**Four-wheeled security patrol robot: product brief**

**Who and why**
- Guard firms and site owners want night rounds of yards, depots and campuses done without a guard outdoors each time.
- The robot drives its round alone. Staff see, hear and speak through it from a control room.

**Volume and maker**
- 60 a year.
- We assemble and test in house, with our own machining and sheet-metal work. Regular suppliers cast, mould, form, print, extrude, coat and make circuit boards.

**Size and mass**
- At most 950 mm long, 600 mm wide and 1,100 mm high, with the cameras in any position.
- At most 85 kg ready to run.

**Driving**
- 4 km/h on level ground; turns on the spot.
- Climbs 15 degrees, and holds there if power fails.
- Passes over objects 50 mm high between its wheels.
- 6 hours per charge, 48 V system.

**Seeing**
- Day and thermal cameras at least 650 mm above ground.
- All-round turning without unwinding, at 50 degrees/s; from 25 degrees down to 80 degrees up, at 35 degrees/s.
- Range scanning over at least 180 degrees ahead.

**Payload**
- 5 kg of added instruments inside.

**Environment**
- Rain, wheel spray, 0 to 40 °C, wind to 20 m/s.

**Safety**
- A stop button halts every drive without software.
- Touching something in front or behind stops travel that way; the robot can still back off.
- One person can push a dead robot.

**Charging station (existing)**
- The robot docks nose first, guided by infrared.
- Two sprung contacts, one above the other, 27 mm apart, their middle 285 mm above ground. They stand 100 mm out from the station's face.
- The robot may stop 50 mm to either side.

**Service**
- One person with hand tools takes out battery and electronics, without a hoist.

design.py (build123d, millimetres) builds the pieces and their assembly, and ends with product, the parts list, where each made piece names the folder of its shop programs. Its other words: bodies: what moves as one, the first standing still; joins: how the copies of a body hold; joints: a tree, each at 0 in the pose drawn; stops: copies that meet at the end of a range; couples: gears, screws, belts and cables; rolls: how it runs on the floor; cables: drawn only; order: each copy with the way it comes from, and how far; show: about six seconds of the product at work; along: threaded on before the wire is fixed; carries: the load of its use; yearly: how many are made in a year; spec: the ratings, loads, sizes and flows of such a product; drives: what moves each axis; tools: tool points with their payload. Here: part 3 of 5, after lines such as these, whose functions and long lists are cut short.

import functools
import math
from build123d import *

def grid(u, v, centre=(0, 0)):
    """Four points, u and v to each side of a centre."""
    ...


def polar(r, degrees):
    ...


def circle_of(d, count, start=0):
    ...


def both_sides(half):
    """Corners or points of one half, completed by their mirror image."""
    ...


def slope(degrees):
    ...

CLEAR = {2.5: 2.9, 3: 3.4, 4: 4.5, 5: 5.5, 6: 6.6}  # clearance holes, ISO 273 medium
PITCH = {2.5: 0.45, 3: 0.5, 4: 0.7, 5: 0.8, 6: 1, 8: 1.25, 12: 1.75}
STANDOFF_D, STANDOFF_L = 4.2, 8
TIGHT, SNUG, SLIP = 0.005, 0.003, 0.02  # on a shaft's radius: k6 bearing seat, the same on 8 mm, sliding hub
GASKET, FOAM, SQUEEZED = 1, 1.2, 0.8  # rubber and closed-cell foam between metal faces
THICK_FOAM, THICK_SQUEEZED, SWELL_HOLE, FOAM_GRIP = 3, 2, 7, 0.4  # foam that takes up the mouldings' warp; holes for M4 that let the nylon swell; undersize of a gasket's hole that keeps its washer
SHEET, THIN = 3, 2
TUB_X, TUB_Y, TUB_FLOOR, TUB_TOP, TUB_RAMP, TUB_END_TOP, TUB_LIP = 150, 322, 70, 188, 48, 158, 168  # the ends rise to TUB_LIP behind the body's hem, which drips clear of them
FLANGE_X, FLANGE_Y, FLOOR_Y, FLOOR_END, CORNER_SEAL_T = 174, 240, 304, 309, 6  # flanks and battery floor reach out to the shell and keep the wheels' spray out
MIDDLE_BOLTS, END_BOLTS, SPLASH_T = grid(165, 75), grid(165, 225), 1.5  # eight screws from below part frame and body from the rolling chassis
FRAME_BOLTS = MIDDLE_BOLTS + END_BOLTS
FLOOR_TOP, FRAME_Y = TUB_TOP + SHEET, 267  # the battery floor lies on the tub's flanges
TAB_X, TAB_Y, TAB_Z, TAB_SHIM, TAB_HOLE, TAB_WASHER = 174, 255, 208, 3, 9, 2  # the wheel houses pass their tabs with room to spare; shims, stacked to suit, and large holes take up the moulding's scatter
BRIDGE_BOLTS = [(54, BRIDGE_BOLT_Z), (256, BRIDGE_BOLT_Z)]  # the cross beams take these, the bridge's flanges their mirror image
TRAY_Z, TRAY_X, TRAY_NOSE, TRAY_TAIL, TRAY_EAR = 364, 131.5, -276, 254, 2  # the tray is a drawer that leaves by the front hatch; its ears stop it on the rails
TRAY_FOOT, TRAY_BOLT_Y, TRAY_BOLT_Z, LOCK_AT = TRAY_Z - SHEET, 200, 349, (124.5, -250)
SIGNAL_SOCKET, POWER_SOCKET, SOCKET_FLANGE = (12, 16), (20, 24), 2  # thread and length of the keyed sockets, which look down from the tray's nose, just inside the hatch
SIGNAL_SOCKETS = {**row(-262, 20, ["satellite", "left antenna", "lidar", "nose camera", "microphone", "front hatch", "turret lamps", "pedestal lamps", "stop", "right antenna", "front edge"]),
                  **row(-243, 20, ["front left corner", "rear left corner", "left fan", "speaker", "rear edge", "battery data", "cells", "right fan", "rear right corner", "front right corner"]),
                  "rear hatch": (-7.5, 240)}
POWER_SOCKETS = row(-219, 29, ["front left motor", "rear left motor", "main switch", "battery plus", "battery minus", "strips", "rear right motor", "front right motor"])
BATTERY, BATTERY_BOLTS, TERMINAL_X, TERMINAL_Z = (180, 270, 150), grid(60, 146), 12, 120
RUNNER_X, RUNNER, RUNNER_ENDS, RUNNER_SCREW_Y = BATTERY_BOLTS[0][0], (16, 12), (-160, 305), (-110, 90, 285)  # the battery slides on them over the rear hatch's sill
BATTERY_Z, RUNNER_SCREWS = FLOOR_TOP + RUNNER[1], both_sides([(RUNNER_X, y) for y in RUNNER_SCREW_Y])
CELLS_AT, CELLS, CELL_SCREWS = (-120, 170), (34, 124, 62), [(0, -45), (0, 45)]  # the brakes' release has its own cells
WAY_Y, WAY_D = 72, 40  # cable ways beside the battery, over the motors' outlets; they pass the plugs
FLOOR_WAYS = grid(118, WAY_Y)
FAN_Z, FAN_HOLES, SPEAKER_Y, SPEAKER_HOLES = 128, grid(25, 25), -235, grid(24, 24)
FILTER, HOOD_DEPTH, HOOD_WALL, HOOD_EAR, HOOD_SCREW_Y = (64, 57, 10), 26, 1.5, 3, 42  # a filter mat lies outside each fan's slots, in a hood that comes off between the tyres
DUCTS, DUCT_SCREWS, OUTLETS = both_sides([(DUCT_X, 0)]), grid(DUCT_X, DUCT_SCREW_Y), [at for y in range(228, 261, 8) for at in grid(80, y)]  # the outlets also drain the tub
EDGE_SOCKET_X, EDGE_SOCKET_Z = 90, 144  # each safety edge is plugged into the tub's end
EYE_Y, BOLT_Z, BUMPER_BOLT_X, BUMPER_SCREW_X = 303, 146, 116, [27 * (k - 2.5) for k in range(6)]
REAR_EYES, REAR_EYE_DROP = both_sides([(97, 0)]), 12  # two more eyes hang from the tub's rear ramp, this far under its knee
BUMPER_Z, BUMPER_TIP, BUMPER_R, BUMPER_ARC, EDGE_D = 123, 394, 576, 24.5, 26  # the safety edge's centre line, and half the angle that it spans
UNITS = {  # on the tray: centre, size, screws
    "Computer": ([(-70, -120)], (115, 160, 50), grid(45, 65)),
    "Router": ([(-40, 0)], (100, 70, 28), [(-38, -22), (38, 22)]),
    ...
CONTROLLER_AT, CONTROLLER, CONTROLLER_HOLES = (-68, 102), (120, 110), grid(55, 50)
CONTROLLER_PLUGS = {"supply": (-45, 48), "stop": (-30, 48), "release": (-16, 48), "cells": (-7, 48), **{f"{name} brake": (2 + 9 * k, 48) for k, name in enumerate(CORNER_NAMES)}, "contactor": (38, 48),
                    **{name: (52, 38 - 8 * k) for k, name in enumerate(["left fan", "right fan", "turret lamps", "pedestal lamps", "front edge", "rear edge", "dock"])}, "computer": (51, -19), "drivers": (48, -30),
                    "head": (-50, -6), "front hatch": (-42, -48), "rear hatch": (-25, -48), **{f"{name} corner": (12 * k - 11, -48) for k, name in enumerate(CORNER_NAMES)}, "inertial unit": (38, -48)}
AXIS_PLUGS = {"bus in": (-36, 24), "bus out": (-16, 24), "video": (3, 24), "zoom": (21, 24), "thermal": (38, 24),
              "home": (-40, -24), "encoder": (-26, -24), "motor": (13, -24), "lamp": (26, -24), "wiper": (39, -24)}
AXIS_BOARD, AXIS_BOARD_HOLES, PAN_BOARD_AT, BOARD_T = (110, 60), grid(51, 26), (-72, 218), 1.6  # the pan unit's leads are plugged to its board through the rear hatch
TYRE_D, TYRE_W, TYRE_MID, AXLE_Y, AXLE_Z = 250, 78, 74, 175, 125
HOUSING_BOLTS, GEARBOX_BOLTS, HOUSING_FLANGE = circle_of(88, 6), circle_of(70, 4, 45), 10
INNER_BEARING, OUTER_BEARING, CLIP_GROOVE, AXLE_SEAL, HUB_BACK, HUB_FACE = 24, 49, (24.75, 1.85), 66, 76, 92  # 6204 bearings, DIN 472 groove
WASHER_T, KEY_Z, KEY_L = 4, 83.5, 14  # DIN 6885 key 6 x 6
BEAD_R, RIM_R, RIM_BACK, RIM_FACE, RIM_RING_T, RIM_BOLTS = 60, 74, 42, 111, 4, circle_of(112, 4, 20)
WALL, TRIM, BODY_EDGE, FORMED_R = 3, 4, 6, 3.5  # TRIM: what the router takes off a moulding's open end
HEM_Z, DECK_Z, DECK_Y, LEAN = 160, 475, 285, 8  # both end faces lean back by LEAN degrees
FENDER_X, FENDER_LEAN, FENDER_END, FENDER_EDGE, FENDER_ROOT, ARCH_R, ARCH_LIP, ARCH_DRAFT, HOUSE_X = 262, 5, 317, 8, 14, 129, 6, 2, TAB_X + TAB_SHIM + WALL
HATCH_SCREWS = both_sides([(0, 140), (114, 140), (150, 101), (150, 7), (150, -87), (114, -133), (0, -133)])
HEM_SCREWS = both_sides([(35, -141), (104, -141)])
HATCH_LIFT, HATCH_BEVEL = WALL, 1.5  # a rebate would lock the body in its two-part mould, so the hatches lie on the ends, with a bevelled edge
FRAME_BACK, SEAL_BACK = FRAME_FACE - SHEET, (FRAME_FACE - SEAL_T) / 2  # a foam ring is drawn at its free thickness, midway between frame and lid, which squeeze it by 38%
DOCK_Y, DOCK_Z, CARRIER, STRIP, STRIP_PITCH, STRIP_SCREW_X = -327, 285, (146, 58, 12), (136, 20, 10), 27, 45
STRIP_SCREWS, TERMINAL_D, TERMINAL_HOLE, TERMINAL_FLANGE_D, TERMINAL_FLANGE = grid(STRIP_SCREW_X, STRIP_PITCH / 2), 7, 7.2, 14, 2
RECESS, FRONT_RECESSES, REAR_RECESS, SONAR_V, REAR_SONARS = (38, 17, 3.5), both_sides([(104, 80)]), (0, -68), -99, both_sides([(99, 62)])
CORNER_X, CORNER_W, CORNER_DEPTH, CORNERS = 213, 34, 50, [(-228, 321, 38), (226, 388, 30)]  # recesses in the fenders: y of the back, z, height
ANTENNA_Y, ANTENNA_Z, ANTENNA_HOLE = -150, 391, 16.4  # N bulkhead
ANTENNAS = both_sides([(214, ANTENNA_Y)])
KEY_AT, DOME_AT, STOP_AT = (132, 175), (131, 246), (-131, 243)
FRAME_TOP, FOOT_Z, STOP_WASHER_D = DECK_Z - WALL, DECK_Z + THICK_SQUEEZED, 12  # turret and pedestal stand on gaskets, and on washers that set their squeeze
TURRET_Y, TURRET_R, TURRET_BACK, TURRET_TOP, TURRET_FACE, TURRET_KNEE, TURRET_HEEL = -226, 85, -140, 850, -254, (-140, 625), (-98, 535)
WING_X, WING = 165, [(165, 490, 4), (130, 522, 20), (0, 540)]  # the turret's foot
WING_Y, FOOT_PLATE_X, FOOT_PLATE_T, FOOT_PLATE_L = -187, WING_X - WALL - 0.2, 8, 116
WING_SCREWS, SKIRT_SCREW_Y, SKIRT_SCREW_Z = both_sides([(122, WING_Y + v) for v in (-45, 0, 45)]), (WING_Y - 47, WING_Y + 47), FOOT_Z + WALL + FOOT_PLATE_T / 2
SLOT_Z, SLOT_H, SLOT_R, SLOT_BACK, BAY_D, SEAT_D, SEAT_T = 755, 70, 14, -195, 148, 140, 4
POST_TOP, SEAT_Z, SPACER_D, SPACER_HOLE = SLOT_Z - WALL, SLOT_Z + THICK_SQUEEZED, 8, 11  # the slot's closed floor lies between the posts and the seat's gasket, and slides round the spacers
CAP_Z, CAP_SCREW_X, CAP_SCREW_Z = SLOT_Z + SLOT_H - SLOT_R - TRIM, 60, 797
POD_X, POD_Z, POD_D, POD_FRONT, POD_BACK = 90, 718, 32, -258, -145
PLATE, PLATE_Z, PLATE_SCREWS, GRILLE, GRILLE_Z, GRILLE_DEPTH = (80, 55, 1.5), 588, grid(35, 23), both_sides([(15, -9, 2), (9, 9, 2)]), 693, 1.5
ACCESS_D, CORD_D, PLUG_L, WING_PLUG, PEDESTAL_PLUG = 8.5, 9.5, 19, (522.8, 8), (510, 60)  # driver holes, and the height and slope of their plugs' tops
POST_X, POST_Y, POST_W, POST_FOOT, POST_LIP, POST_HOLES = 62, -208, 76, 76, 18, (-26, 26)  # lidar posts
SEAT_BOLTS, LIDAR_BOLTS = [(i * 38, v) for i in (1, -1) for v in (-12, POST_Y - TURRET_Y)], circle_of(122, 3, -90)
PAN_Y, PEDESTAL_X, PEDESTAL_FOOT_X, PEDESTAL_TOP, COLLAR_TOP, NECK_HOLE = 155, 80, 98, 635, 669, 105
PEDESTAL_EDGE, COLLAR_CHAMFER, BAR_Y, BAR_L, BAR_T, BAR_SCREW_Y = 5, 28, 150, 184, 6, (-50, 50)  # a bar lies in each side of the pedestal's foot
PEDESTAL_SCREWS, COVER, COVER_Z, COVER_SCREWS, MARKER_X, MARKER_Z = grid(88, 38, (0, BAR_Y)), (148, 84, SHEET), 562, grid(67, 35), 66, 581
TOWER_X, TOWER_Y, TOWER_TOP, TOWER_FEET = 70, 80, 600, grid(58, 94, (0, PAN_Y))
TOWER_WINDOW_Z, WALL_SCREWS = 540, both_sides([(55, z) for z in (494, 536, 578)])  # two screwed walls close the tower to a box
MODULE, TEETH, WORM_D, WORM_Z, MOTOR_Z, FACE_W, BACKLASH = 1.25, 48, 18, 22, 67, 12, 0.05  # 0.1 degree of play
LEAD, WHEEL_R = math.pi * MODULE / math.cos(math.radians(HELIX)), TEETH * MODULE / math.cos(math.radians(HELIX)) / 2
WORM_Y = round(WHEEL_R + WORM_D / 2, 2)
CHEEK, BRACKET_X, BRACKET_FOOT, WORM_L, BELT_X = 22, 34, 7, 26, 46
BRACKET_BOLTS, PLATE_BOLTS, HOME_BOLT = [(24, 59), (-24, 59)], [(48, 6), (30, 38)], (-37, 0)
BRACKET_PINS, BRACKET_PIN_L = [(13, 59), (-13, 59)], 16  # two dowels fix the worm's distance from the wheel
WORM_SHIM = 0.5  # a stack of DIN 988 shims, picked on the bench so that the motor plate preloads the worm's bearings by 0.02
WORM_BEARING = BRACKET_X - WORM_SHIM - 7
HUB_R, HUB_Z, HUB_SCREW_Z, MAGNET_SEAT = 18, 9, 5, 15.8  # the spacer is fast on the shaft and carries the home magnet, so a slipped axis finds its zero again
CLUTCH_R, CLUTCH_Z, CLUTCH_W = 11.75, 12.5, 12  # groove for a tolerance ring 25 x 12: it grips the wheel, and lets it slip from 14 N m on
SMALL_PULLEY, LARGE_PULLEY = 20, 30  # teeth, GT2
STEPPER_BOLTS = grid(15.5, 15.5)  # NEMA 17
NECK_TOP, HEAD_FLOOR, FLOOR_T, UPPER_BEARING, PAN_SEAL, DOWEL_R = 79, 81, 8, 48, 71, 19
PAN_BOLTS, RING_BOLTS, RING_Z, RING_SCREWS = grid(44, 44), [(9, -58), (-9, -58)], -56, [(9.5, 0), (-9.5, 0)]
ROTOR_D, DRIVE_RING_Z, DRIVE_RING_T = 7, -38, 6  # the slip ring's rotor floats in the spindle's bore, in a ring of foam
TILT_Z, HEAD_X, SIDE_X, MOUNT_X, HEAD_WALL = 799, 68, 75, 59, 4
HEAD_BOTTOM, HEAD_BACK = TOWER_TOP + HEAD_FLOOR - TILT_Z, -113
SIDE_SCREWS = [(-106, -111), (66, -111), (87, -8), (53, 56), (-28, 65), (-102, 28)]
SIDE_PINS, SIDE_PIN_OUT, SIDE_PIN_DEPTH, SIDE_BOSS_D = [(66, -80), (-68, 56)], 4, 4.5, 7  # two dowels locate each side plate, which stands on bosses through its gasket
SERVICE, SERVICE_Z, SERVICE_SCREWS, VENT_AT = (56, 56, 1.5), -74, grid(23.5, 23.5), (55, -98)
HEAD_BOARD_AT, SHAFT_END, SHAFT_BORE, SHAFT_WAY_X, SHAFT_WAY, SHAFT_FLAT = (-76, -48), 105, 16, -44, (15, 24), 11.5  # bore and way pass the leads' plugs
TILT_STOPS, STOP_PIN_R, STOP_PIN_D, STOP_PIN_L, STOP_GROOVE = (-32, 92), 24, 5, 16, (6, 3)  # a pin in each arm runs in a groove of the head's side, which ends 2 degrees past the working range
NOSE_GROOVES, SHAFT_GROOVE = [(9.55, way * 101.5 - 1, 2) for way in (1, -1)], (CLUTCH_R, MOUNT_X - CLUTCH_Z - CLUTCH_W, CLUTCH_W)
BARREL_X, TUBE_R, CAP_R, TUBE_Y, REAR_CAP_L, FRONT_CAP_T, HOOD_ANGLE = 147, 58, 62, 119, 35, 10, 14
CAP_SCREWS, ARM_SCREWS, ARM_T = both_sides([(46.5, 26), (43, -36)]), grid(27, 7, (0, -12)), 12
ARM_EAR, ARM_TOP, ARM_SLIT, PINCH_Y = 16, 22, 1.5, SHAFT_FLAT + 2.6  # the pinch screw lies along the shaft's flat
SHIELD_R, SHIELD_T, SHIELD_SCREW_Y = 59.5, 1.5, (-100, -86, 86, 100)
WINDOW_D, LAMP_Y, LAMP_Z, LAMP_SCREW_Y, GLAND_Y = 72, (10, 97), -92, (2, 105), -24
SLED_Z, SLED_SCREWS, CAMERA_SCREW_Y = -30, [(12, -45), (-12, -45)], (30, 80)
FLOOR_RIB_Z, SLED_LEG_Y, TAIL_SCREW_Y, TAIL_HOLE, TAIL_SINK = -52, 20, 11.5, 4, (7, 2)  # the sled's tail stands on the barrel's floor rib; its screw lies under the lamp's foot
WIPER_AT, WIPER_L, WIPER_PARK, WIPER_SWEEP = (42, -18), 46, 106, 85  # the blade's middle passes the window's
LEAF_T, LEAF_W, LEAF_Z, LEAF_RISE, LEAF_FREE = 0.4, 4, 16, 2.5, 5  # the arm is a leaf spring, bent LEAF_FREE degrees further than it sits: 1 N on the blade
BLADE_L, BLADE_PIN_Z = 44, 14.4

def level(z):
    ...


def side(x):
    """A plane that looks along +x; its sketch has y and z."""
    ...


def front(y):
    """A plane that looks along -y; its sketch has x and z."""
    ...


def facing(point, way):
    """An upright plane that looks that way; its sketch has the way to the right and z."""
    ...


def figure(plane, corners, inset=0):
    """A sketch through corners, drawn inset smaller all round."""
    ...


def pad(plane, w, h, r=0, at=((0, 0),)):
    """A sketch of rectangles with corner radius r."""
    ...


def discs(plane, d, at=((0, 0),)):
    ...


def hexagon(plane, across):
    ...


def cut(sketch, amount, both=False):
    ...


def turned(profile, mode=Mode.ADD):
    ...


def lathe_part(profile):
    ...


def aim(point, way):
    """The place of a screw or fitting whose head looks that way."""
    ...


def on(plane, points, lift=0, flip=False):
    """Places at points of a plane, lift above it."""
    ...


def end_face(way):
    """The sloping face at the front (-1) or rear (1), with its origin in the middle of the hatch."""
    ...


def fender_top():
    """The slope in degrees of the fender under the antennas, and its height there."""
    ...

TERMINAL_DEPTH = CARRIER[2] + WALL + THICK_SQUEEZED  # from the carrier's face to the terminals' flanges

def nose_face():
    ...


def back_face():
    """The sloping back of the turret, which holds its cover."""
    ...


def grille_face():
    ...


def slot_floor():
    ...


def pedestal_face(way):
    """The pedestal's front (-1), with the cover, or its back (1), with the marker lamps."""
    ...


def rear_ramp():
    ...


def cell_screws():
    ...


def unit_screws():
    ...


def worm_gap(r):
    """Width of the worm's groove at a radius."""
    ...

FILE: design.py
def gearmotor():
    """60 mm face, 50 mm spigot; the motor with its brake and encoder lies along +x."""
    with BuildPart() as part:
        extrude(pad(level(-SHEET), 60, 60, 4), -12)
        extrude(discs(level(-SHEET), 50), 3)
        extrude(discs(level(-SHEET), 58), -56)
        extrude(pad(level(-58), 62, 62, 5), -62)
        extrude(pad(side(31), 60, 60, 7, [(0, -89)]), 88)
        extrude(discs(side(119), 56, [(0, -89)]), 38)
        extrude(pad(front(0), 22, 18, 3, [(108, -89)]), 38, both=True)
        cut(discs(level(0), 17.2), -14)
        cut(discs(level(-SHEET), 5, GEARBOX_BOLTS), -12)
    return part.part


def gearmotor_shaft():
    with BuildPart() as part:
        turned([(0, -14), (8.5, -14), (8.5, 2), (7 - SLIP, 2), (7 - SLIP, 17.5, -0.5), (0, 17.5)])
        extrude(pad(level(3), 5, 4.96, 0, [(6.5, 0)]), 14)
    return part.part


def wheel_flank(u, way, r):
    """Where the worm generates a flank of the wheel's tooth at radius r, u off the wheel's middle: the angle from the tooth's centre line."""
    low, high = WHEEL_R - 2 * MODULE, r
    while high - low > 1e-6:
        y = (low + high) / 2
        depth = WORM_Y - y
        rho = math.hypot(depth, u)
        along = (y - WHEEL_R) * rho / (way * slope(20) * depth + LEAD * u / math.tau / rho)
        low, high = (y, high) if math.hypot(along, y) < r else (low, y)
    thread = way * (worm_gap(rho) - BACKLASH) / 2 - LEAD * math.asin(u / rho) / math.tau
    return math.degrees((along - thread) / WHEEL_R - math.atan2(along, y))


def wheel_teeth(u):
    root = WORM_Y - math.sqrt((WORM_D / 2 + 1.25 * MODULE) ** 2 - u ** 2)
    tip = min(WORM_Y - math.sqrt((WORM_D / 2 - MODULE) ** 2 - u ** 2), WHEEL_R + 2 * MODULE)
    flanks = [[(r, wheel_flank(u, way, r)) for r in (root, (root + tip) / 2, tip)[::way]] for way in (1, -1)]
    with BuildSketch(level(WORM_Z + u)) as teeth:
        with BuildLine():
            runs = [[polar(r, angle + 360 * k / TEETH) for r, angle in flank] for k in range(TEETH) for flank in flanks]
            for run, following in zip(runs, runs[1:] + runs[:1]):
                ThreePointArc(*run)
                Line(run[-1], following[0])
        make_face()
    return teeth.sketch


def worm_wheel():
    """A stock wheel whose throat wraps the worm and touches it along a line, supplied with a finished bore; its lead-in squeezes the tolerance ring."""
    top = WORM_Z + FACE_W / 2
    with BuildPart() as part:
        loft([wheel_teeth(k * FACE_W / 4) for k in range(-2, 3)])
        turned([(0, HUB_Z), (HUB_R, HUB_Z, -0.5), (HUB_R, top - FACE_W), (0, top - FACE_W)])
        turned([(0, HUB_Z), (13, HUB_Z), (12.5, HUB_Z + 1.5), (12.5, top - 1.5), (13, top), (0, top)], Mode.SUBTRACT)
    return part.part


def tolerance_ring():
    """A split band of corrugated spring steel, drawn plain."""
    with BuildPart() as part:
        extrude(discs(level(CLUTCH_Z), 25.04) - discs(level(CLUTCH_Z), 2 * CLUTCH_R) - pad(level(CLUTCH_Z), 6, 1.5, 0, [(12, 0)]), CLUTCH_W)
    return part.part


def stepper():
    with BuildPart() as part:  # NEMA 17 with an encoder behind
        extrude(figure(level(0), [(u, v, -4) for u, v in both_sides([(21, -21), (21, 21)])]), -48)
        extrude(discs(level(-48), 38), -16)
        extrude(discs(level(0), 22), 2)
        cut(discs(level(2), 5.1), -14)
        cut(discs(level(0), 3, STEPPER_BOLTS), -5.5)
    return part.part


def flatted_shaft(d, z0, z1, flat_from):
    with BuildPart() as part:
        extrude(discs(level(z0), d), z1 - z0)
        cut(pad(level(flat_from), 2, d, 0, [(d / 2 + 0.5, 0)]), z1 - flat_from)
    return part.part


def pulley_r(teeth):
    return teeth / math.pi - 0.25


def pulley(teeth, bore):
    r = pulley_r(teeth)
    with BuildPart() as part:  # z = 0 is the middle of the belt
        turned([(bore / 2, -4.5), (r + 2, -4.5), (r + 2, -3.5), (r, -3.5), (r, 3.5), (r + 2, 3.5), (r + 2, 12), (bore / 2, 12)])
        cut(discs(side(0), 3, [(0, 8.5)]), 15)
    return part.part


def belt():
    with BuildPart() as part:
        for extra, mode in ((1.2, Mode.ADD), (0, Mode.SUBTRACT)):
            r0, r1, span = pulley_r(LARGE_PULLEY) + extra, pulley_r(SMALL_PULLEY) + extra, MOTOR_Z - WORM_Z
            lean = math.degrees(math.asin((r0 - r1) / span))
            (x0, y0), (x1, y1) = polar(r0, lean), polar(r1, lean)
            with BuildSketch():
                with BuildLine():
                    ThreePointArc((x0, -y0), (0, r0), (-x0, -y0))
                    ThreePointArc((x1, -span - y1), (0, -span - r1), (-x1, -span - y1))
                    for way in (1, -1):
                        Line((way * x0, -y0), (way * x1, -span - y1))
                make_face()
            extrude(amount=3, both=True, mode=mode)
    return part.part


def home_sensor():
    with BuildPart() as part:
        extrude(pad(level(0), 21, 12, 1, [(-30.5, 0)]), 3)
        extrude(pad(level(0), 10, 12, 1, [(-25, 0)]), 12.5)
        cut(discs(level(0), CLEAR[3], [HOME_BOLT]), 3)
    return part.part


def slip_ring():
    with BuildPart() as part:
        turned([(0, -8), (6.2, -8), (6.2, -2), (12.5, -2), (12.5, 0), (6.2, 0), (6.2, 13), (0, 13)])
        cut(discs(level(0), CLEAR[2.5], RING_SCREWS), -2)
    return part.part


def unit(name):
    """A cased unit with tapped feet, a ribbed lid and a strip of sockets."""
    _, (w, length, h), screws = UNITS[name]
    with BuildPart() as part:
        extrude(pad(level(0), w, length, 3), h)
        if w > 60:
            cut(pad(level(h), 4, length, 0, [(10 * k, 0) for k in range(-int(w / 20) + 1, int(w / 20))]), -5)
        extrude(pad(level(h - 6), w - 10, 14, 1), 12)
        cut(discs(level(0), 4, screws), 8)
    return part.part


def battery():
    w, length, h = BATTERY
    with BuildPart() as part:
        extrude(pad(level(0), w, length, 8), h)
        extrude(pad(level(0), w - 30, length + 44, 6), 3)
        extrude(pad(front(length / 2), 48, 24, 3, [(0, TERMINAL_Z)]), -16)
        extrude(pad(level(h / 2), 104, 80, 14, [(0, length / 2)]) - pad(level(h / 2), 88, 64, 6, [(0, length / 2)]), 8, both=True)  # handle
        cut(discs(level(0), CLEAR[6], BATTERY_BOLTS), 3)
        cut(discs(front(length / 2 + 16), 6, [(TERMINAL_X, TERMINAL_Z)]), 12)
    return part.part


def terminal_fuse():
    with BuildPart() as part:
        extrude(pad(level(0), 20, 36, 3, [(0, 7)]) - discs(level(0), CLEAR[6]), 12)
    return part.part


def release_cells():
    with BuildPart() as part:
        extrude(pad(level(0), *CELLS[:2], 4), CELLS[2])
        cut(discs(level(0), 4, CELL_SCREWS), 7)
    return part.part


def panel_socket(d, length):
    """Its flange lies on z = 0, toward the plug; a rib in its mouth is the key."""
    with BuildPart() as part:
        turned([(0, -length), (d / 2, -length), (d / 2, 0), (d / 2 + 2, 0), (d / 2 + 2, SOCKET_FLANGE, -0.5), (0, SOCKET_FLANGE)])
        cut(discs(level(SOCKET_FLANGE), d - 3) - discs(level(SOCKET_FLANGE), d - 6) - pad(level(SOCKET_FLANGE), 1.5, d, 0, [(0, d / 2)]), -9)
    return part.part


def floor_grommet():
    r = WAY_D / 2
    return lathe_part([(r - 3, -1.5), (r + 1, -1.5, 0.7), (r + 1, 0), (r, 0), (r, SHEET), (r + 3, SHEET), (r + 3, SHEET + 1.5, 0.7), (r - 3, SHEET + 1.5)])


def filter_mat():
    with BuildPart() as part:
        extrude(pad(level(0), *FILTER[:2]), FILTER[2])
    return part.part


def v_ring():
    """Its body is stretched over the neck, and its lip sheds the rain outward over the pedestal's collar."""
    return lathe_part([(48.9, 9), (54, 9), (56, 4), (52.5, 4), (58, 0.3), (57.2, -0.3), (48.9, 3.8)])


def o_ring(bore, cord):
    with BuildPart() as part:
        Torus((bore + cord) / 2, cord / 2)
    return part.part


def pin(d, length):
    return lathe_part([(0, 0), (d / 2, 0, -0.1 * d), (d / 2, length, -0.1 * d), (0, length)])


def breather():
    with BuildPart() as part:
        turned([(0, -6), (4, -6), (4, 0), (6, 0), (6, 7, 1.5), (0, 7)])
        extrude(hexagon(level(0), 13), 4)
    return part.part


def fan():
    with BuildPart() as part:
        extrude(pad(level(0), 60, 60, 4), 25)
        cut(discs(level(0), 57) - discs(level(0), 26) - pad(level(0), 60, 3) - pad(level(0), 3, 60), 25)
        cut(discs(level(0), 2.8, FAN_HOLES), 25)
    return part.part


def speaker():
    with BuildPart() as part:
        extrude(pad(level(0), 57, 57, 4), 10)
        extrude(discs(level(10), 40), 16)
        turned([(0, 0), (24, 0), (8, 8), (0, 8)], Mode.SUBTRACT)
        cut(discs(level(0), 2.8, SPEAKER_HOLES), 10)
    return part.part

def safety_edge():
    with BuildPart() as part:
        section = discs(Plane.XZ, EDGE_D, [(BUMPER_R, 0)]) - discs(Plane.XZ, 10, [(BUMPER_R, 0)]) - pad(Plane.XZ, 10, SHEET, 0, [(BUMPER_R - 12, 0)])
        revolve(section, Axis.Z, 2 * BUMPER_ARC)
    return part.part


def eye_bolt():
    with BuildPart() as part:
        turned([(0, -16), (3, -16, -0.6), (3, 0), (8.5, 0), (7, 5), (0, 5)])
        with Locations(Location((0, 0, 17), (90, 0, 0))):
            Torus(12, 3.2)
    return part.part


def lidar():
    with BuildPart() as part:
        turned([(0, 0), (65, 0), (65, 4, -1), (57, 4), (52, 63, 3), (0, 63)])
        cut(discs(level(0), CLEAR[3], LIDAR_BOLTS), 4)
    return part.part


def camera(lens_d):
    with BuildPart() as part:
        extrude(pad(front(15), 52, 58, 3, [(0, SLED_Z + 29)]), -90)
        extrude(discs(front(105), lens_d), -13)
        cut(discs(level(SLED_Z), 3, [(0, y) for y in CAMERA_SCREW_Y]), 6)
    return part.part


def lamp(leds):
    """A round housing under a foot that lies on the barrel."""
    with BuildPart() as part:
        extrude(discs(front(LAMP_Y[0]), 50, [(0, LAMP_Z)]), LAMP_Y[0] - LAMP_Y[1])
        chamfer(part.edges().filter_by(GeomType.CIRCLE), 1.5)
        cut(discs(front(68), 52, [(0, LAMP_Z)]) - discs(front(68), 49, [(0, LAMP_Z)]), 1)
        extrude(pad(level(-TUBE_R), 16, 113, 3, [(0, sum(LAMP_SCREW_Y) / 2)]), -3)
        extrude(pad(level(-TUBE_R), 14, 50, 3, [(0, sum(LAMP_Y) / 2)]), -14)
        extrude(hexagon(Plane((9, LAMP_Y[0], LAMP_Z), z_dir=(0, -1, 0)), 9), 9)
        cut(discs(level(-TUBE_R), CLEAR[4], [(0, y) for y in LAMP_SCREW_Y]), -3)
        cut(discs(front(LAMP_Y[1]), 41 if leds else 15, [(0, LAMP_Z)]), 3)
        extrude(discs(front(LAMP_Y[1] - 3), 10, [(u, LAMP_Z + v) for u, v in (circle_of(27, leds) if leds else [(0, 0)])]), -2)
    return part.part


def gland():
    with BuildPart() as part:
        turned([(2.5, -8), (6, -8), (6, 5.5), (8.4, 5.5), (8.4, 16), (6, 22), (2.5, 22)])
        extrude(hexagon(level(0), 15) - discs(level(0), 5), 3.5)
    return part.part


def wiper_shaft():
    with BuildPart() as part:
        turned([(0, 2), (2, 2), (2, LEAF_Z + 0.35), (1.5, LEAF_Z + 0.35), (1.5, 22), (0, 22)])
        cut(pad(level(LEAF_Z), 5, 1, 0, [(0, 2), (0, -2)]), 2)
    return part.part


def blade_holder():
    with BuildPart() as part:
        extrude(pad(level(12), BLADE_L, 3, 1), 2)
        extrude(pad(level(12), 6, 7), 4.2)
        cut(discs(front(0), 1.5, [(0, BLADE_PIN_Z)]), 4, both=True)
    return part.part


def blade_rubber():
    with BuildPart() as part:
        extrude(figure(side(0), both_sides([(0.2, FRONT_CAP_T - 0.1), (0.4, 11), (1.3, 11.4), (1.3, 12)])), BLADE_L / 2, both=True)
    return part.part


# ================================================================ where everything stands
HERE = [Location()]
HANDS = (1, -1)  # left, right
WHEELS = [Location(facing((hand * TUB_X, y, AXLE_Z), (hand, 0, 0))) for hand in HANDS for y in (-AXLE_Y, AXLE_Y)]
FLANKS = [facing((hand * TUB_X, 0, 0), (hand, 0, 0)) for hand in HANDS]
ENDS = [facing((0, way * TUB_Y, 0), (0, way, 0)) for way in (-1, 1)]
CORNER_ANGLES = [Location((x, y, BOLT_Z), (180 * (y < 0), 180 * (x < 0), 0)) for x, y in grid(TUB_X - SHEET, TUB_Y - SHEET)]
BUMPERS = [Location((0, 0, 0), (0, 0, 180)), Location()]
EDGES = [place * Location((0, BUMPER_TIP - BUMPER_R, BUMPER_Z), (0, 0, 90 - BUMPER_ARC)) for place in BUMPERS]
END_FACES = [end_face(-1), end_face(1)]
HATCHES = [face.offset(HATCH_LIFT) for face in END_FACES]
DOCK = facing((0, DOCK_Y, DOCK_Z), (0, -1, 0))
COVERS = [back_face(), pedestal_face(-1)]
POSTS = [Location((0, POST_Y, 0), (0, 0, turn)) for turn in (0, 180)]
LIDAR = Location((0, TURRET_Y, SEAT_Z))
PAN, TILT = Location((0, PAN_Y, TOWER_TOP)), Location((0, PAN_Y, TILT_Z))
DRIVES = [PAN * Location(Plane((0, 0, -SHEET), x_dir=(-1, 0, 0), z_dir=(0, 0, -1))), TILT * Location(Plane((MOUNT_X, 0, 0), x_dir=(0, 1, 0), z_dir=(-1, 0, 0)))]
WORMS, MOTORS = [[drive * Location(Plane((x, WORM_Y, z), x_dir=(0, -1, 0), z_dir=(1, 0, 0))) for drive in DRIVES] for x, z in ((0, WORM_Z), (BRACKET_X, MOTOR_Z))]
AXIS_BOARDS = [Plane((*PAN_BOARD_AT, TRAY_FOOT + STANDOFF_L)),
               Plane((MOUNT_X, PAN_Y + HEAD_BOARD_AT[0], TILT_Z + HEAD_BOARD_AT[1]), x_dir=(0, 0, 1), z_dir=(-1, 0, 0))]
CONTROLLER_FACE = Plane((*CONTROLLER_AT, TRAY_FOOT + STANDOFF_L))
SIDES = [TILT * Location(facing((0, 0, 0), (hand, 0, 0))) for hand in HANDS]
BARRELS = [TILT * Location((hand * BARREL_X, 0, 0)) for hand in HANDS]
ARMS = [barrel * Location(facing((-hand * TUBE_R, 0, 0), (-hand, 0, 0))) for hand, barrel in zip(HANDS, BARRELS)]
FRONT_CAPS, REAR_CAPS = [[barrel * Location(facing((0, way * (TUBE_Y + SQUEEZED), 0), (0, way, 0))) for barrel in BARRELS] for way in (1, -1)]
WIPER = FRONT_CAPS[0] * Location((-WIPER_AT[0], WIPER_AT[1], 0), (0, 0, 180 - WIPER_PARK))
BLADE = WIPER * Location((WIPER_L, 0, 0))
BLADE_PIN = BLADE * aim((0, 0, BLADE_PIN_Z), (0, 1, 0))
ABOUT_PAN = [Location((0, PAN_Y, 0), (0, 0, turn)) for turn in (0, 180)]
FRONT_BOLTS, BEAM_BOLTS = [[aim((hand * TUB_X, way * y, z), (hand, 0, 0)) for y, z in BRIDGE_BOLTS for hand in HANDS] for way in (-1, 1)]
TOWER_LEGS = [facing((0, PAN_Y + way * TOWER_Y, 0), (0, way, 0)) for way in (-1, 1)]
PACK_Y, PACK_Z = BATTERY[1] / 2 + 16, BATTERY_Z + TERMINAL_Z
MAIN_FUSE = Location(facing((TERMINAL_X, PACK_Y, PACK_Z), (0, 1, 0))) * Location((0, 0, 0), (0, 0, 180))
ANTENNA_NUT_Z = 2 * fender_top()[1] - ANTENNA_Z - (WALL + 0.1) / math.cos(math.radians(fender_top()[0]))


def within(frames, z=0, at=((0, 0),), flip=False):
    """The same places in each of several frames."""
    return [(Location(frame) if isinstance(frame, Plane) else frame) * place for frame in frames for place in on(Plane.XY, at, z, flip)]


def plugs(screws, z):
    return [Location((x, y, z), (0, 0, 180 * (x < 0))) for x, y in screws]


def radial(frames, r, z, way=(1, 0, 0)):
    """Set screws, with their heads r from each frame's axis."""
    return [frame * aim(Vector(way) * r + Vector(0, 0, z), way) for frame in frames]


PLACES = {
    # chassis
    "Tub": HERE,
    "Corner angle": CORNER_ANGLES,
    "Bumper nut": [aim((x, y, BOLT_Z), (0, -y, 0)) for x, y in grid(BUMPER_BOLT_X, TUB_Y - 2 * SHEET)],
    "Bumper small nut": within(ENDS, -SHEET, [(x, BOLT_Z) for x in BUMPER_SCREW_X], True),
    "Tow eye": within(FLANKS, 0, both_sides([(EYE_Y, BOLT_Z)])) + on(rear_ramp(), REAR_EYES),
    "Tow eye nut": within(FLANKS, -2 * SHEET, both_sides([(EYE_Y, BOLT_Z)]), True) + on(rear_ramp(), REAR_EYES, -SHEET, True),
    "Fan": within(FLANKS, -SHEET, [(0, FAN_Z)], True),
    "Fan screw": within(FLANKS, 0, [(u, FAN_Z + v) for u, v in FAN_HOLES]),
    "Filter mat": within(FLANKS, 0, [(0, FAN_Z)]),
    "Inlet hood": within(FLANKS, 0, [(0, FAN_Z)]),
    "Hood nut": within(FLANKS, -SHEET, both_sides([(HOOD_SCREW_Y, FAN_Z)]), True),
    "Hood screw": within(FLANKS, HOOD_EAR, both_sides([(HOOD_SCREW_Y, FAN_Z)])),
    "Speaker": on(level(TUB_FLOOR + SHEET), [(0, SPEAKER_Y)]),
    "Speaker screw": on(level(TUB_FLOOR), [(u, SPEAKER_Y + v) for u, v in SPEAKER_HOLES], flip=True),
    "Battery floor": HERE,
    "Battery runner": on(level(FLOOR_TOP), both_sides([(RUNNER_X, 0)])),
    "Runner screw": on(level(TUB_TOP), RUNNER_SCREWS, flip=True),
    "Floor grommet": on(level(TUB_TOP), FLOOR_WAYS),
    "Release cells": on(level(FLOOR_TOP), [CELLS_AT]),
    "Cells screw": on(level(TUB_TOP), cell_screws(), flip=True),
    "Air duct": [Location((x, y, 0), (0, 0, 180 * (x < 0))) for x, y in DUCTS],
    "Duct nut": on(level(TUB_TOP), DUCT_SCREWS, flip=True),
    "Duct screw": on(level(FLOOR_TOP + 3), DUCT_SCREWS),
    "Tab nut": within(FLANKS, TAB_X - TUB_X - SHEET, both_sides([(TAB_Y, TAB_Z)]), True),
    "Battery": on(level(BATTERY_Z), [(0, 0)]),
    "Battery screw": on(level(BATTERY_Z + 3), BATTERY_BOLTS),
    "Fuse": [MAIN_FUSE],
    "Fuse screw": within([MAIN_FUSE], 12),
    "Frame side": [Location((0, 0, 0), (0, 0, turn)) for turn in (0, 180)],
    "Frame nut": on(level(FLOOR_TOP + SHEET), FRAME_BOLTS),
    "Bridge": HERE,
    "Cross beam": ABOUT_PAN[::-1],
    "Bridge nut": within(FRONT_BOLTS + BEAM_BOLTS, -2 * SHEET, flip=True),
    "Bridge screw": FRONT_BOLTS + BEAM_BOLTS,
    "Splash plate": [Location((0, 0, 0), (0, 0, turn)) for turn in (0, 180)],
    "Frame screw": on(level(TUB_TOP - SHEET - SPLASH_T), MIDDLE_BOLTS, flip=True) + on(level(TUB_TOP - SHEET), END_BOLTS, flip=True),
    "Tower nut": on(level(FRAME_TOP - SHEET), grid(POST_FOOT, POST_HOLES[1], (0, POST_Y)), flip=True) + on(level(FRAME_TOP - 2 * SHEET), sorted(TOWER_FEET, key=lambda at: at[1]), flip=True),
    "Deck nut": on(level(FRAME_TOP - SHEET), WING_SCREWS + PEDESTAL_SCREWS, flip=True),
    "Bumper plate": BUMPERS,
    "Bumper bolt": within(ENDS, SHEET, both_sides([(BUMPER_BOLT_X, BOLT_Z)])),
    "Bumper screw": within(ENDS, SHEET, [(x, BOLT_Z) for x in BUMPER_SCREW_X]),
    "Safety edge": EDGES,
    "Edge cap": [edge * Location((0, 0, 0), (0, 0, turn)) * aim((BUMPER_R, 0, 0), (0, way, 0)) for edge in EDGES for turn, way in ((0, -1), (2 * BUMPER_ARC, 1))],
    # electronics
    "Tray rail": [Location((0, 0, 0), (0, 0, turn)) for turn in (0, 180)],
    "Tray nut": within(FLANKS, -2 * SHEET, both_sides([(TRAY_BOLT_Y, TRAY_BOLT_Z)]), True),
    "Tray screw": within(FLANKS, 0, both_sides([(TRAY_BOLT_Y, TRAY_BOLT_Z)])),
    "Tray": HERE,
    "Drawer nut": on(level(TRAY_Z), both_sides([LOCK_AT])),
    "Drawer screw": on(level(TRAY_FOOT - SHEET), both_sides([LOCK_AT]), flip=True),
    "Signal socket": within(ENDS, 0, [(-EDGE_SOCKET_X, EDGE_SOCKET_Z)]) + on(level(TRAY_FOOT), SIGNAL_SOCKETS.values(), flip=True),
    "Signal nut": within(ENDS, -SHEET, [(-EDGE_SOCKET_X, EDGE_SOCKET_Z)], True) + on(level(TRAY_Z), SIGNAL_SOCKETS.values()),
    "Power socket": on(level(TRAY_FOOT), POWER_SOCKETS.values(), flip=True),
    "Power nut": on(level(TRAY_Z), POWER_SOCKETS.values()),
    "Computer": on(level(TRAY_Z), UNITS["Computer"][0]),
    "Router": on(level(TRAY_Z), UNITS["Router"][0]),
    "Inertial unit": on(level(TRAY_Z), UNITS["Inertial unit"][0]),
    "Motor driver": on(level(TRAY_Z), UNITS["Motor driver"][0]),
    "Converter 24 V": on(level(TRAY_Z), UNITS["Converter 24 V"][0]),
    "Converter 12 V": on(level(TRAY_Z), UNITS["Converter 12 V"][0]),
    "Contactor": on(level(TRAY_Z), UNITS["Contactor"][0]),
    "Charge relay": on(level(TRAY_Z), UNITS["Charge relay"][0]),
    "Precharge resistor": on(level(TRAY_Z), UNITS["Precharge resistor"][0]),
    "Branch fuse": on(level(TRAY_Z), UNITS["Branch fuse"][0]),
    "Unit screw": on(level(TRAY_FOOT), unit_screws(), flip=True),
    "Standoff": within([CONTROLLER_FACE], -STANDOFF_L, CONTROLLER_HOLES) + within(AXIS_BOARDS[:1], -STANDOFF_L, AXIS_BOARD_HOLES),
    "Controller board": within([CONTROLLER_FACE]),
    "Axis board": within(AXIS_BOARDS),
    "Board screw": within([CONTROLLER_FACE], BOARD_T, CONTROLLER_HOLES) + within(AXIS_BOARDS, BOARD_T, AXIS_BOARD_HOLES),
    # wheel units
    "Wheel housing": WHEELS,
    "Housing screw": within(WHEELS, -SHEET, HOUSING_BOLTS, True),
    "Wheel bearing outer": within(WHEELS, INNER_BEARING) + within(WHEELS, OUTER_BEARING),
    "Wheel bearing inner": within(WHEELS, INNER_BEARING) + within(WHEELS, OUTER_BEARING),
    "Axle": within(WHEELS),
    "Axle spacer": within(WHEELS, INNER_BEARING + 14),
    "Circlip": within(WHEELS, OUTER_BEARING + 14) + within([PAN], UPPER_BEARING + 12),
    "Seal sleeve": within(WHEELS, OUTER_BEARING + 14),
    "Axle seal": within(WHEELS, AXLE_SEAL),
    "Key": WHEELS,
    "Gearmotor": [wheel * Location((0, 0, 0), (0, 0, turn)) for wheel, turn in zip(WHEELS, (0, 180, 180, 0))],
    "Gearmotor shaft": WHEELS,
    "Gearbox screw": within(WHEELS, HOUSING_FLANGE, GEARBOX_BOLTS),
    "Rim": WHEELS,
    "Tyre": WHEELS,
    "Rim ring": within(WHEELS, RIM_BACK - RIM_RING_T),
    "Rim screw": within(WHEELS, RIM_BACK - RIM_RING_T, RIM_BOLTS, True),
    "Wheel washer": within(WHEELS, HUB_FACE),
    "Wheel nut": within(WHEELS, HUB_FACE + WASHER_T),
    # body
    "Body": HERE,
    "Tab shim": within(FLANKS, TAB_X - TUB_X, both_sides([(TAB_Y, TAB_Z)])),
    "Tab washer": within(FLANKS, HOUSE_X - TUB_X, both_sides([(TAB_Y, TAB_Z)])),
    "Tab screw": within(FLANKS, HOUSE_X - TUB_X + TAB_WASHER, both_sides([(TAB_Y, TAB_Z)])),
    "Corner seal": [Location((0, 0, FLOOR_TOP + CORNER_SEAL_T / 2), (180 * (y < 0), 180 * (x < 0), 0)) for x, y in grid(1, 1)],
    "Hatch frame": within(END_FACES, FRAME_BACK),
    "Hatch nut": within(END_FACES, FRAME_BACK, HATCH_SCREWS, True),
    "Hem nut": within(END_FACES, FRAME_BACK, HEM_SCREWS, True),
    "Hatch seal": within(END_FACES, SEAL_BACK),
    "Front hatch": within(HATCHES[:1]),
    "Rear hatch": within(HATCHES[1:]),
    "Hatch screw": within(HATCHES, 0, HATCH_SCREWS),
    "Hem screw": within(HATCHES, 0, HEM_SCREWS),
    "Strip carrier": within([DOCK]),
    "Charging strip": within([DOCK], 1, [(0, STRIP_PITCH / 2), (0, -STRIP_PITCH / 2)]),
    "Terminal seal": within([DOCK], -TERMINAL_DEPTH, STRIP_SCREWS),
    "Strip terminal": within([DOCK], -TERMINAL_DEPTH, STRIP_SCREWS, True),
    "Strip screw": within([DOCK], -TERMINAL_DEPTH - TERMINAL_FLANGE, STRIP_SCREWS, True),
    "Dock receiver": within(HATCHES[:1], 0, FRONT_RECESSES) + within(HATCHES[1:], 0, [REAR_RECESS]),
    "Front sonar": within(HATCHES[:1], 0, [(0, SONAR_V)]),
    "Rear sonar": within(HATCHES[1:], 0, REAR_SONARS),
    "Front cup": on(Plane.XY, both_sides([(CORNER_X, 0)])),
    "Rear cup": on(Plane.XY, both_sides([(CORNER_X, 0)])),
    "Corner sensor": [aim((hand * CORNER_X, y, z), (0, y, 0)) for y, z, _ in CORNERS for hand in HANDS],
    "Antenna base": on(level(ANTENNA_Z), ANTENNAS),
    "Antenna": on(level(ANTENNA_Z), ANTENNAS),
    "Antenna seat": on(level(ANTENNA_Z), ANTENNAS),
    "Antenna backing": on(level(ANTENNA_NUT_Z), ANTENNAS, flip=True),
    "Antenna nut": on(level(ANTENNA_NUT_Z), ANTENNAS, flip=True),
    "Main switch": on(level(DECK_Z), [KEY_AT]),
    "Main switch nut": on(level(FRAME_TOP), [KEY_AT], flip=True),
    "Satellite antenna": on(level(DECK_Z), [DOME_AT]),
    "Satellite nut": on(level(FRAME_TOP), [DOME_AT], flip=True),
    "Stop switch": on(level(DECK_Z), [STOP_AT]),
    "Stop button": on(level(DECK_Z), [STOP_AT]),
    "Stop nut": on(level(FRAME_TOP), [STOP_AT], flip=True),
    # turret and pedestal
    "Lidar post": POSTS,
    "Post nut": on(level(POST_TOP - SHEET), [(x, TURRET_Y + y) for x, y in SEAT_BOLTS], flip=True),
    "Tower screw": on(level(FRAME_TOP + SHEET), grid(POST_FOOT, POST_HOLES[1], (0, POST_Y)) + TOWER_FEET),
    "Turret gasket": [Location((0, 0, DECK_Z))],
    "Pedestal gasket": [Location((0, 0, DECK_Z))],
    "Stop washer": on(level(DECK_Z), WING_SCREWS),
    "Pedestal washer": on(level(DECK_Z), PEDESTAL_SCREWS),
    "Turret": HERE,
    "Insert": on(front(TURRET_FACE), [(u, PLATE_Z + v) for u, v in PLATE_SCREWS]),
    "Foot plate": [Location((0, WING_Y, FOOT_Z + WALL), (0, 0, turn)) for turn in (0, 180)],
    "Wing screw": on(level(FOOT_Z + WALL + FOOT_PLATE_T), WING_SCREWS),
    "Wing plug": plugs(WING_SCREWS, WING_PLUG[0]),
    "Skirt screw": [aim((hand * x, y, z), (hand, 0, 0)) for x, places, z in ((WING_X, SKIRT_SCREW_Y, SKIRT_SCREW_Z), (PEDESTAL_FOOT_X, [BAR_Y + y for y in BAR_SCREW_Y], FOOT_Z + WALL + BAR_T / 2))
                    for hand in HANDS for y in places],
    "Nose camera": within([nose_face()]),
    "Bezel": within([nose_face()]),
    "Name plate": on(front(TURRET_FACE), [(0, PLATE_Z)]),
    "Name plate screw": on(front(TURRET_FACE), [(u, PLATE_Z + v) for u, v in PLATE_SCREWS], PLATE[2]),
    "Microphone": within([grille_face()], -GRILLE_DEPTH),
    "Grille": within([grille_face()], -GRILLE_DEPTH),
    "Marker lamp": on(front(POD_FRONT), both_sides([(POD_X, POD_Z)])) + on(pedestal_face(1), both_sides([(MARKER_X, 0)])),
    "Lidar seat": [LIDAR],
    "Seat spacer": within([slot_floor()], -WALL, SEAT_BOLTS),
    "Seat seal": within([slot_floor()]),
    "Lidar seal": within([LIDAR], SEAT_T - THICK_SQUEEZED),
    "Seat screw": within([LIDAR], SEAT_T - 0.12, SEAT_BOLTS),
    "Lidar": within([LIDAR], SEAT_T),
    "Lidar screw": within([LIDAR], SEAT_T + 4, LIDAR_BOLTS),
    "Lidar cap": HERE,
    "Glare disc": on(level(SLOT_Z + SLOT_H - 3), [(0, TURRET_Y)]),
    "Cap screw": on(front(TURRET_BACK), both_sides([(CAP_SCREW_X, CAP_SCREW_Z)]), flip=True),
    "Pedestal": HERE,
    "Foot bar": [Location((0, BAR_Y, FOOT_Z + WALL), (0, 0, turn)) for turn in (0, 180)],
    "Pedestal screw": on(level(FOOT_Z + WALL + BAR_T), PEDESTAL_SCREWS),
    "Neck seal": on(level(COLLAR_TOP), [(0, PAN_Y)]),
    "Pedestal plug": plugs(PEDESTAL_SCREWS, PEDESTAL_PLUG[0]),
    "Cover frame": within(COVERS, FRAME_BACK),
    "Cover nut": within(COVERS, FRAME_BACK, COVER_SCREWS, True),
    "Cover gasket": within(COVERS, SEAL_BACK),
    "Cover": within(COVERS),
    "Cover screw": within(COVERS, COVER[2], COVER_SCREWS),
    # pan axis
    "Head tower": ABOUT_PAN[:1],
    "Tower wall": ABOUT_PAN,
    "Wall nut": sorted(within(TOWER_LEGS, -2 * SHEET, WALL_SCREWS, True), key=lambda place: -place.position.X),
    "Wall screw": within(TOWER_LEGS, 0, WALL_SCREWS),
    "Pan base": [PAN],
    "Base screw": within([PAN], -SHEET, PAN_BOLTS, True),
    "Pan bearing outer": [PAN, *within([PAN], UPPER_BEARING)],
    "Pan bearing inner": [PAN, *within([PAN], UPPER_BEARING)],
    "Pan spacer": within([PAN], 12),
    "Pan seal": within([PAN], PAN_SEAL),
    "Pan spindle": [PAN],
    "Dowel": within([PAN], HEAD_FLOOR - 6, [(0, DOWEL_R)]),
    "Lock nut": within(DRIVES[:1], WORM_Z + FACE_W / 2) + within([PAN], HEAD_FLOOR + FLOOR_T),
    "Ring bracket": [PAN],
    "Ring bracket screw": within([PAN], -2 * SHEET, RING_BOLTS, True),
    "Slip ring stator": within([PAN], RING_Z),
    "Slip ring rotor": within([PAN], RING_Z),
    "Drive ring": within([PAN], DRIVE_RING_Z),
    "Slip ring screw": within([PAN], RING_Z - 2, RING_SCREWS, True),
    # worm drives: pan, then tilt
    "Worm wheel": DRIVES,
    "Tolerance ring": DRIVES,
    "Hub spacer": DRIVES,
    "Hub screw": radial(DRIVES, SHAFT_FLAT + 6, HUB_SCREW_Z, (0, -1, 0)),
    "Magnet": radial(DRIVES, MAGNET_SEAT, HUB_SCREW_Z, (-1, 0, 0)),
    "Home sensor": DRIVES,
    "Home screw": within(DRIVES, 3, [HOME_BOLT]),
    "Worm bracket": DRIVES,
    "Bracket screw": within(DRIVES, BRACKET_FOOT, BRACKET_BOLTS),
    "Bracket pin": within(DRIVES, BRACKET_FOOT - BRACKET_PIN_L, BRACKET_PINS),
    "Worm": WORMS,
    "Worm bearing outer": within(WORMS, -CHEEK - 7) + within(WORMS, WORM_BEARING),
    "Worm bearing inner": within(WORMS, -CHEEK - 7) + within(WORMS, WORM_BEARING),
    "Worm shim": within(WORMS, BRACKET_X - WORM_SHIM),
    "Motor plate": [drive * Location(side(BRACKET_X)) for drive in DRIVES],
    "Motor plate screw": [drive * place for drive in DRIVES for place in on(side(BRACKET_X + SHEET), PLATE_BOLTS)],
    "Stepper": MOTORS,
    "Stepper rotor": MOTORS,
    "Stepper screw": within(MOTORS, SHEET, STEPPER_BOLTS),
    "Worm pulley": within(WORMS, BELT_X),
    "Motor pulley": within(MOTORS, BELT_X - BRACKET_X),
    "Pulley screw": radial(WORMS, 9.5, BELT_X + 8.5) + radial(MOTORS, 8, BELT_X - BRACKET_X + 8.5),
    "Belt": [worm * Location((0, 0, BELT_X), (0, 0, 0)) for worm in WORMS],
    # head
    "Head housing": [TILT],
    "Side pin": [TILT * aim((hand * (HEAD_X + SIDE_PIN_OUT - 12), y, z), (hand, 0, 0)) for hand in HANDS for y, z in SIDE_PINS],
    "Service gasket": [TILT * place for place in on(front(HEAD_BACK), [(0, SERVICE_Z)])],
    "Service plate": [TILT * place for place in on(front(HEAD_BACK), [(0, SERVICE_Z)], SQUEEZED)],
    "Service screw": [TILT * place for place in on(front(HEAD_BACK), [(u, SERVICE_Z + v) for u, v in SERVICE_SCREWS], SQUEEZED + SERVICE[2])],
    "Vent": [TILT * place for place in on(front(HEAD_BACK), [VENT_AT])],
    "Head gasket": [TILT * Location(side(x)) for x in (HEAD_X, -HEAD_X - FOAM)],
    "Drive side": [TILT],
    "Board side": [TILT],
    "Side screw": [TILT * aim((hand * (SIDE_X - 2.2), y, z), (hand, 0, 0)) for hand in HANDS for y, z in SIDE_SCREWS],
    "Tilt bearing outer": within(SIDES, MOUNT_X + 3),
    "Tilt bearing inner": within(SIDES, MOUNT_X + 3),
    "Tilt seal": within(SIDES, SIDE_X - 4),
    "Tilt shaft": SIDES[:1],
    "Barrel arm": ARMS,
    "Arm screw": within(ARMS, ARM_T - 5, ARM_SCREWS),
    "Pinch screw": [arm * aim((ARM_EAR, PINCH_Y, ARM_T / 2), (1, 0, 0)) for arm in ARMS],
    "Stop pin": within(ARMS, 0.5, [(0, -STOP_PIN_R)]),
    "Left barrel": BARRELS[:1],
    "Right barrel": BARRELS[1:],
    "Shaft ring": within(SIDES, NOSE_GROOVES[0][1] + 1),
    "Barrel gasket": within(FRONT_CAPS + REAR_CAPS, -SQUEEZED),
    "Rear cap": REAR_CAPS,
    "Rear cap screw": within(REAR_CAPS, REAR_CAP_L - 1.8, CAP_SCREWS),
    "Camera cap": FRONT_CAPS[:1],
    "Thermal cap": FRONT_CAPS[1:],
    "Front cap screw": within(FRONT_CAPS, FRONT_CAP_T, CAP_SCREWS),
    "Camera window": within(FRONT_CAPS[:1], FRONT_CAP_T),
    "Window ring": within(FRONT_CAPS[1:], FRONT_CAP_T),
    "Thermal window": within(FRONT_CAPS[1:], FRONT_CAP_T),
    "Camera sled": BARRELS,
    "Sled screw": within(FRONT_CAPS, -THIN, SLED_SCREWS, True),
    "Tail nut": within(BARRELS, FLOOR_RIB_Z + THIN, [(0, TAIL_SCREW_Y)]),
    "Tail screw": within(BARRELS, TAIL_SINK[1] - TUBE_R, [(0, TAIL_SCREW_Y)], True),
    "Zoom camera": BARRELS[:1],
    "Thermal camera": BARRELS[1:],
    "Camera screw": within(BARRELS, SLED_Z - THIN, [(0, y) for y in CAMERA_SCREW_Y], True),
    "Sunshield": [barrel * Location((0, 0, 0), (0, 0, turn)) for barrel, turn in zip(BARRELS, (0, 180))],
    "Shield screw": within(BARRELS, SHIELD_R + SHIELD_T, [(0, y) for y in SHIELD_SCREW_Y]),
    "Spotlight": BARRELS[:1],
    "Sound pickup": BARRELS[1:],
    "Lamp screw": within(BARRELS, -TUBE_R - 3, [(0, y) for y in LAMP_SCREW_Y], True),
    "Gland": within(BARRELS, -TUBE_R, [(0, GLAND_Y)], True),
    "Wiper motor": [WIPER],
    "Wiper shaft": [WIPER],
    "Wiper arm": [WIPER],
    "Wiper nut": within([WIPER], LEAF_Z + LEAF_T),
    "Blade holder": [BLADE],
    "Wiper blade": [BLADE],
    "Blade pin": within([BLADE_PIN], -4),
}


# ================================================================ words for the product
ALLOY, SHEET_ALLOY, PROFILE_ALLOY, STAINLESS_BAR, NYLON, MOULDED = "aluminium 6061-T6", "aluminium 5052-H32", "aluminium 6063-T6", "stainless steel 303", "PA12", "PA6"
WHITE, IVORY, BLACK, STAINLESS = "#f6f6f4 paint", "#ecece4 paint", "black paint", "stainless steel"
GEARMOTOR = "brushless servo motor 48 V 200 W 3000 rpm, geared 30:1 at a right angle, with 2500-line encoder and a spring brake of 0.55 N m, 24 V 7 W"
STEPPER = "stepper motor NEMA 17, 24 V 1.5 A 0.45 N m, with encoder"
WIPER_MOTOR, WIPER_BLADE = "geared wiper motor 16 mm, 24 V 1 W, with an angle sensor on its output shaft", "wiper blade 44 mm, lipped rubber in a holder"
SLIP_RING = "capsule slip ring 12.5 mm, 18 ways 2 A"
ANTENNA, STOP = "glass-fibre radio antenna with N bulkhead mount", "emergency stop button switch 22 mm, three NC contacts, 24 V 3 A"


def made(folder, material, finish, **more):
    return {"folder": folder, "material": material, "finish": finish, **more}


def bought(name, finish=None, grams=None, threads=None, **more):
    return {key: value for key, value in {"bought": name, "finish": finish, "grams": grams, "threads": threads, **more}.items() if value}


def thread(is_male, d, start, end, pitch=None):
    return {"male": is_male, "d": d, "pitch": pitch or PITCH[d], "from": start, "to": end}

def male(d, z0, z1, pitch=None):
    return [thread(True, d, (0, 0, z0), (0, 0, z1), pitch)]


def female(d, points, z0, z1, pitch=None):
    return [thread(False, d, (*p, z0), (*p, z1), pitch) for p in points]


def feet(name):
    return female(4, UNITS[name][2], 0, 8)


def each(name, *numbers):
    """Names of these copies of a piece, or of all."""
    return [f"{name}-{n}" for n in numbers or range(1, len(PLACES[name]) + 1)]


def share(name, k, among):
    """Numbers of the copies that belong to the k-th of several like groups."""
    count = len(PLACES[name]) // among
    return range(count * (k - 1) + 1, count * k + 1)


def spot(frame, point=(0, 0, 0)):
    return [round(v, 3) for v in (frame * Location(point)).position]


def heading(frame, way=(0, 0, 1)):
    return [round(v, 5) + 0 for v in (frame * Location(way)).position - frame.position]


def put(copies, way=(0, 0, 1), travel=400):
    return [{"put": copies.split(", ") if isinstance(copies, str) else copies, "from": way, "travel": travel}]


def fit(name, *numbers, travel=20, way=(0, 0, 1), mate=None):
    """Steps that bring copies in along their own axes; mate is the other part of a bought unit."""
    steps = {}
    for n in numbers or range(1, len(PLACES[name]) + 1):
        steps.setdefault((n if mate else 0, *heading(PLACES[name][n - 1], way)), []).extend([f"{name}-{n}", *([f"{mate}-{n}"] if mate else [])])
    return [{"put": copies, "from": key[1:], "travel": travel} for key, copies in steps.items()]


def led(copy, *moves):
    """A step whose way out is these straight moves."""
    return [{"put": [copy], "path": [list(move) for move in moves]}]


def aside(name, steps):
    return [{"group": name, "steps": steps}]


def joined(kind, name, hosts, numbers=None):
    """Joins each copy to its host; one host may stand for all."""
    copies = each(name, *(numbers or ()))
    hosts = [hosts] if isinstance(hosts, str) else hosts
    return [[copy, hosts[k * len(hosts) // len(copies)], kind] for k, copy in enumerate(copies)]


def hinge(name, base, moves, frame, span=None):
    return {"name": name, "type": "hinge", "on": base, "moves": moves, "at": spot(frame), "axis": heading(frame), **({"range": span} if span else {})}


UP, DOWN, BACK = (0, 0, 1), (0, 0, -1), (0, 0, -1)
WHEEL_NAMES, AXES = ["front left wheel", "rear left wheel", "front right wheel", "rear right wheel"], ["pan", "tilt"]


def wheel_unit(k):
    return aside(f"wheel unit {k}", [
        *fit("Wheel housing", k), *fit("Wheel bearing outer", k, mate="Wheel bearing inner", travel=60), *fit("Axle", k, way=BACK, travel=120), *fit("Axle spacer", k, travel=80),
        *fit("Wheel bearing outer", k + 4, mate="Wheel bearing inner", travel=70), *fit("Circlip", k, travel=55), *fit("Seal sleeve", k, travel=55), *fit("Axle seal", k, travel=50), *fit("Key", k, way=(1, 0, 0))])


def wheel(k):
    return aside(f"wheel {k}", [*fit("Rim", k), *fit("Tyre", k, way=BACK, travel=90), *fit("Rim ring", k, way=BACK), *fit("Rim screw", *share("Rim screw", k, 4))])


def worm_drive(k, way):
    """The worm comes sideways into the wheel's throat; the bracket is pinned and screwed while the motor is still off."""
    half = lambda name: fit(name, *share(name, k, 2), travel=25)
    return [
        *aside(f"worm {k}", [*fit("Worm", k), *fit("Worm bearing outer", k, mate="Worm bearing inner", way=BACK), *fit("Worm bearing outer", k + 2, mate="Worm bearing inner", travel=40)]),
        *aside(f"{AXES[k - 1]} drive", [*fit("Worm bracket", k), *put(f"@worm {k}", heading(WORMS[k - 1]), 70), *fit("Worm shim", k, travel=30), *fit("Motor plate", k, travel=30), *half("Motor plate screw")]),
        *led(f"@{AXES[k - 1]} drive", *way), *half("Bracket pin"), *half("Bracket screw"),
        *fit("Stepper", k, mate="Stepper rotor", way=BACK, travel=30), *half("Stepper screw"), *fit("Worm pulley", k), *fit("Motor pulley", k), *fit("Pulley screw", k, k + 2), {"put": each("Belt", k), "in_place": "wound"}]


def barrel(k):
    """Its rear cap stays off until the leads from the shaft are plugged."""
    cap, window, module, tube, light = [("Camera cap", "Camera window", "Zoom camera", "Left barrel", "Spotlight"), ("Thermal cap", "Thermal window", "Thermal camera", "Right barrel", "Sound pickup")][k - 1]
    blade = aside("wiper arm", [*fit("Blade holder", mate="Wiper blade"), *fit("Wiper arm"), *fit("Blade pin")])
    wiper = [*fit("Wiper motor", mate="Wiper shaft", way=BACK, travel=30), *blade, *put("@wiper arm", heading(WIPER), 40), *fit("Wiper nut")] if k == 1 else []
    glazing = [*fit("Window ring", travel=50)] * (k == 2) + fit(window, travel=50)
    half = lambda name: fit(name, *share(name, k, 2))
    return [
        *aside(f"sled {k}", [*fit("Camera sled", k), *fit("Tail nut", k)]),
        *aside(f"optics {k}", [*fit(cap), *glazing, *wiper, *put(f"@sled {k}", (0, -1, 0), 20), *half("Sled screw"), *fit(module, way=(0, -1, 0), travel=110), *half("Camera screw")]),
        *aside(f"barrel {k}", [
            *fit(tube), *fit("Barrel gasket", k), *put(f"@optics {k}", (0, 1, 0), 120), *half("Front cap screw"), *fit("Tail screw", k),
            *fit("Sunshield", k, travel=70), *half("Shield screw"), *fit("Gland", k), *fit(light, way=DOWN), *half("Lamp screw"), *fit("Barrel arm", k), *half("Arm screw"), *fit("Stop pin", k)])]


# ================================================================ harness
def lead(d, colour, points, body="frame", then=None):
    """A cable along straight runs with round corners; then is a further body and its points, reached by a free loop."""
    through = []
    for body, points in [(body, points), *([then] if then else [])]:
        points = [Vector(*p) for p in points]
        legs = [b - a for a, b in zip(points, points[1:])]
        room = [leg.length * (0.95 if k in (0, len(legs) - 1) else 0.49) for k, leg in enumerate(legs)]
        stations = [(points[0], legs[0])]
        for k, (come, go) in enumerate(zip(legs, legs[1:])):
            run = min(4 * d * slope(come.get_angle(go) / 2), *room[k:k + 2])
            stations += [(points[k + 1] - come.normalized() * run, come), (points[k + 1] + go.normalized() * run, go)]
        through += [[body, [round(v, 2) for v in at], [round(v, 3) + 0 for v in way.normalized()]] for at, way in [*stations, (points[-1], legs[-1])]]
    return {"d": d, "finish": f"{colour} rubber", "through": through}


def socket(name, x, k=0):
    """A place on a unit's strip of sockets, x from its middle."""
    centres, (_, _, h), _ = UNITS[name]
    return (centres[k][0] + x, centres[k][1], TRAY_Z + h + 6)


def plug(name, u=0, axis=None):
    """A socket of the controller board, or of the pan (0) or tilt (1) board."""
    face, (x, y) = (CONTROLLER_FACE, CONTROLLER_PLUGS[name]) if axis is None else (AXIS_BOARDS[axis], AXIS_PLUGS[name])
    return tuple(spot(Location(face), (x + u, y, BOARD_T + 0.5)))


def down_to(end, z):
    return [(*end[:2], z), end]


def hop(start, end, z):
    return [*down_to(start, z)[::-1], *down_to(end, z)]


def behind(face, at, depth, run=12):
    """The back of a fitting in a face, and a straight run on from it."""
    return [spot(Location(face), (*at, -depth - k * run)) for k in (0, 1)]


def outlet(name):
    """The upper end of one of the tray's sockets."""
    at, (_, length) = (POWER_SOCKETS[name], POWER_SOCKET) if name in POWER_SOCKETS else (SIGNAL_SOCKETS[name], SIGNAL_SOCKET)
    return (*at, TRAY_FOOT + length)
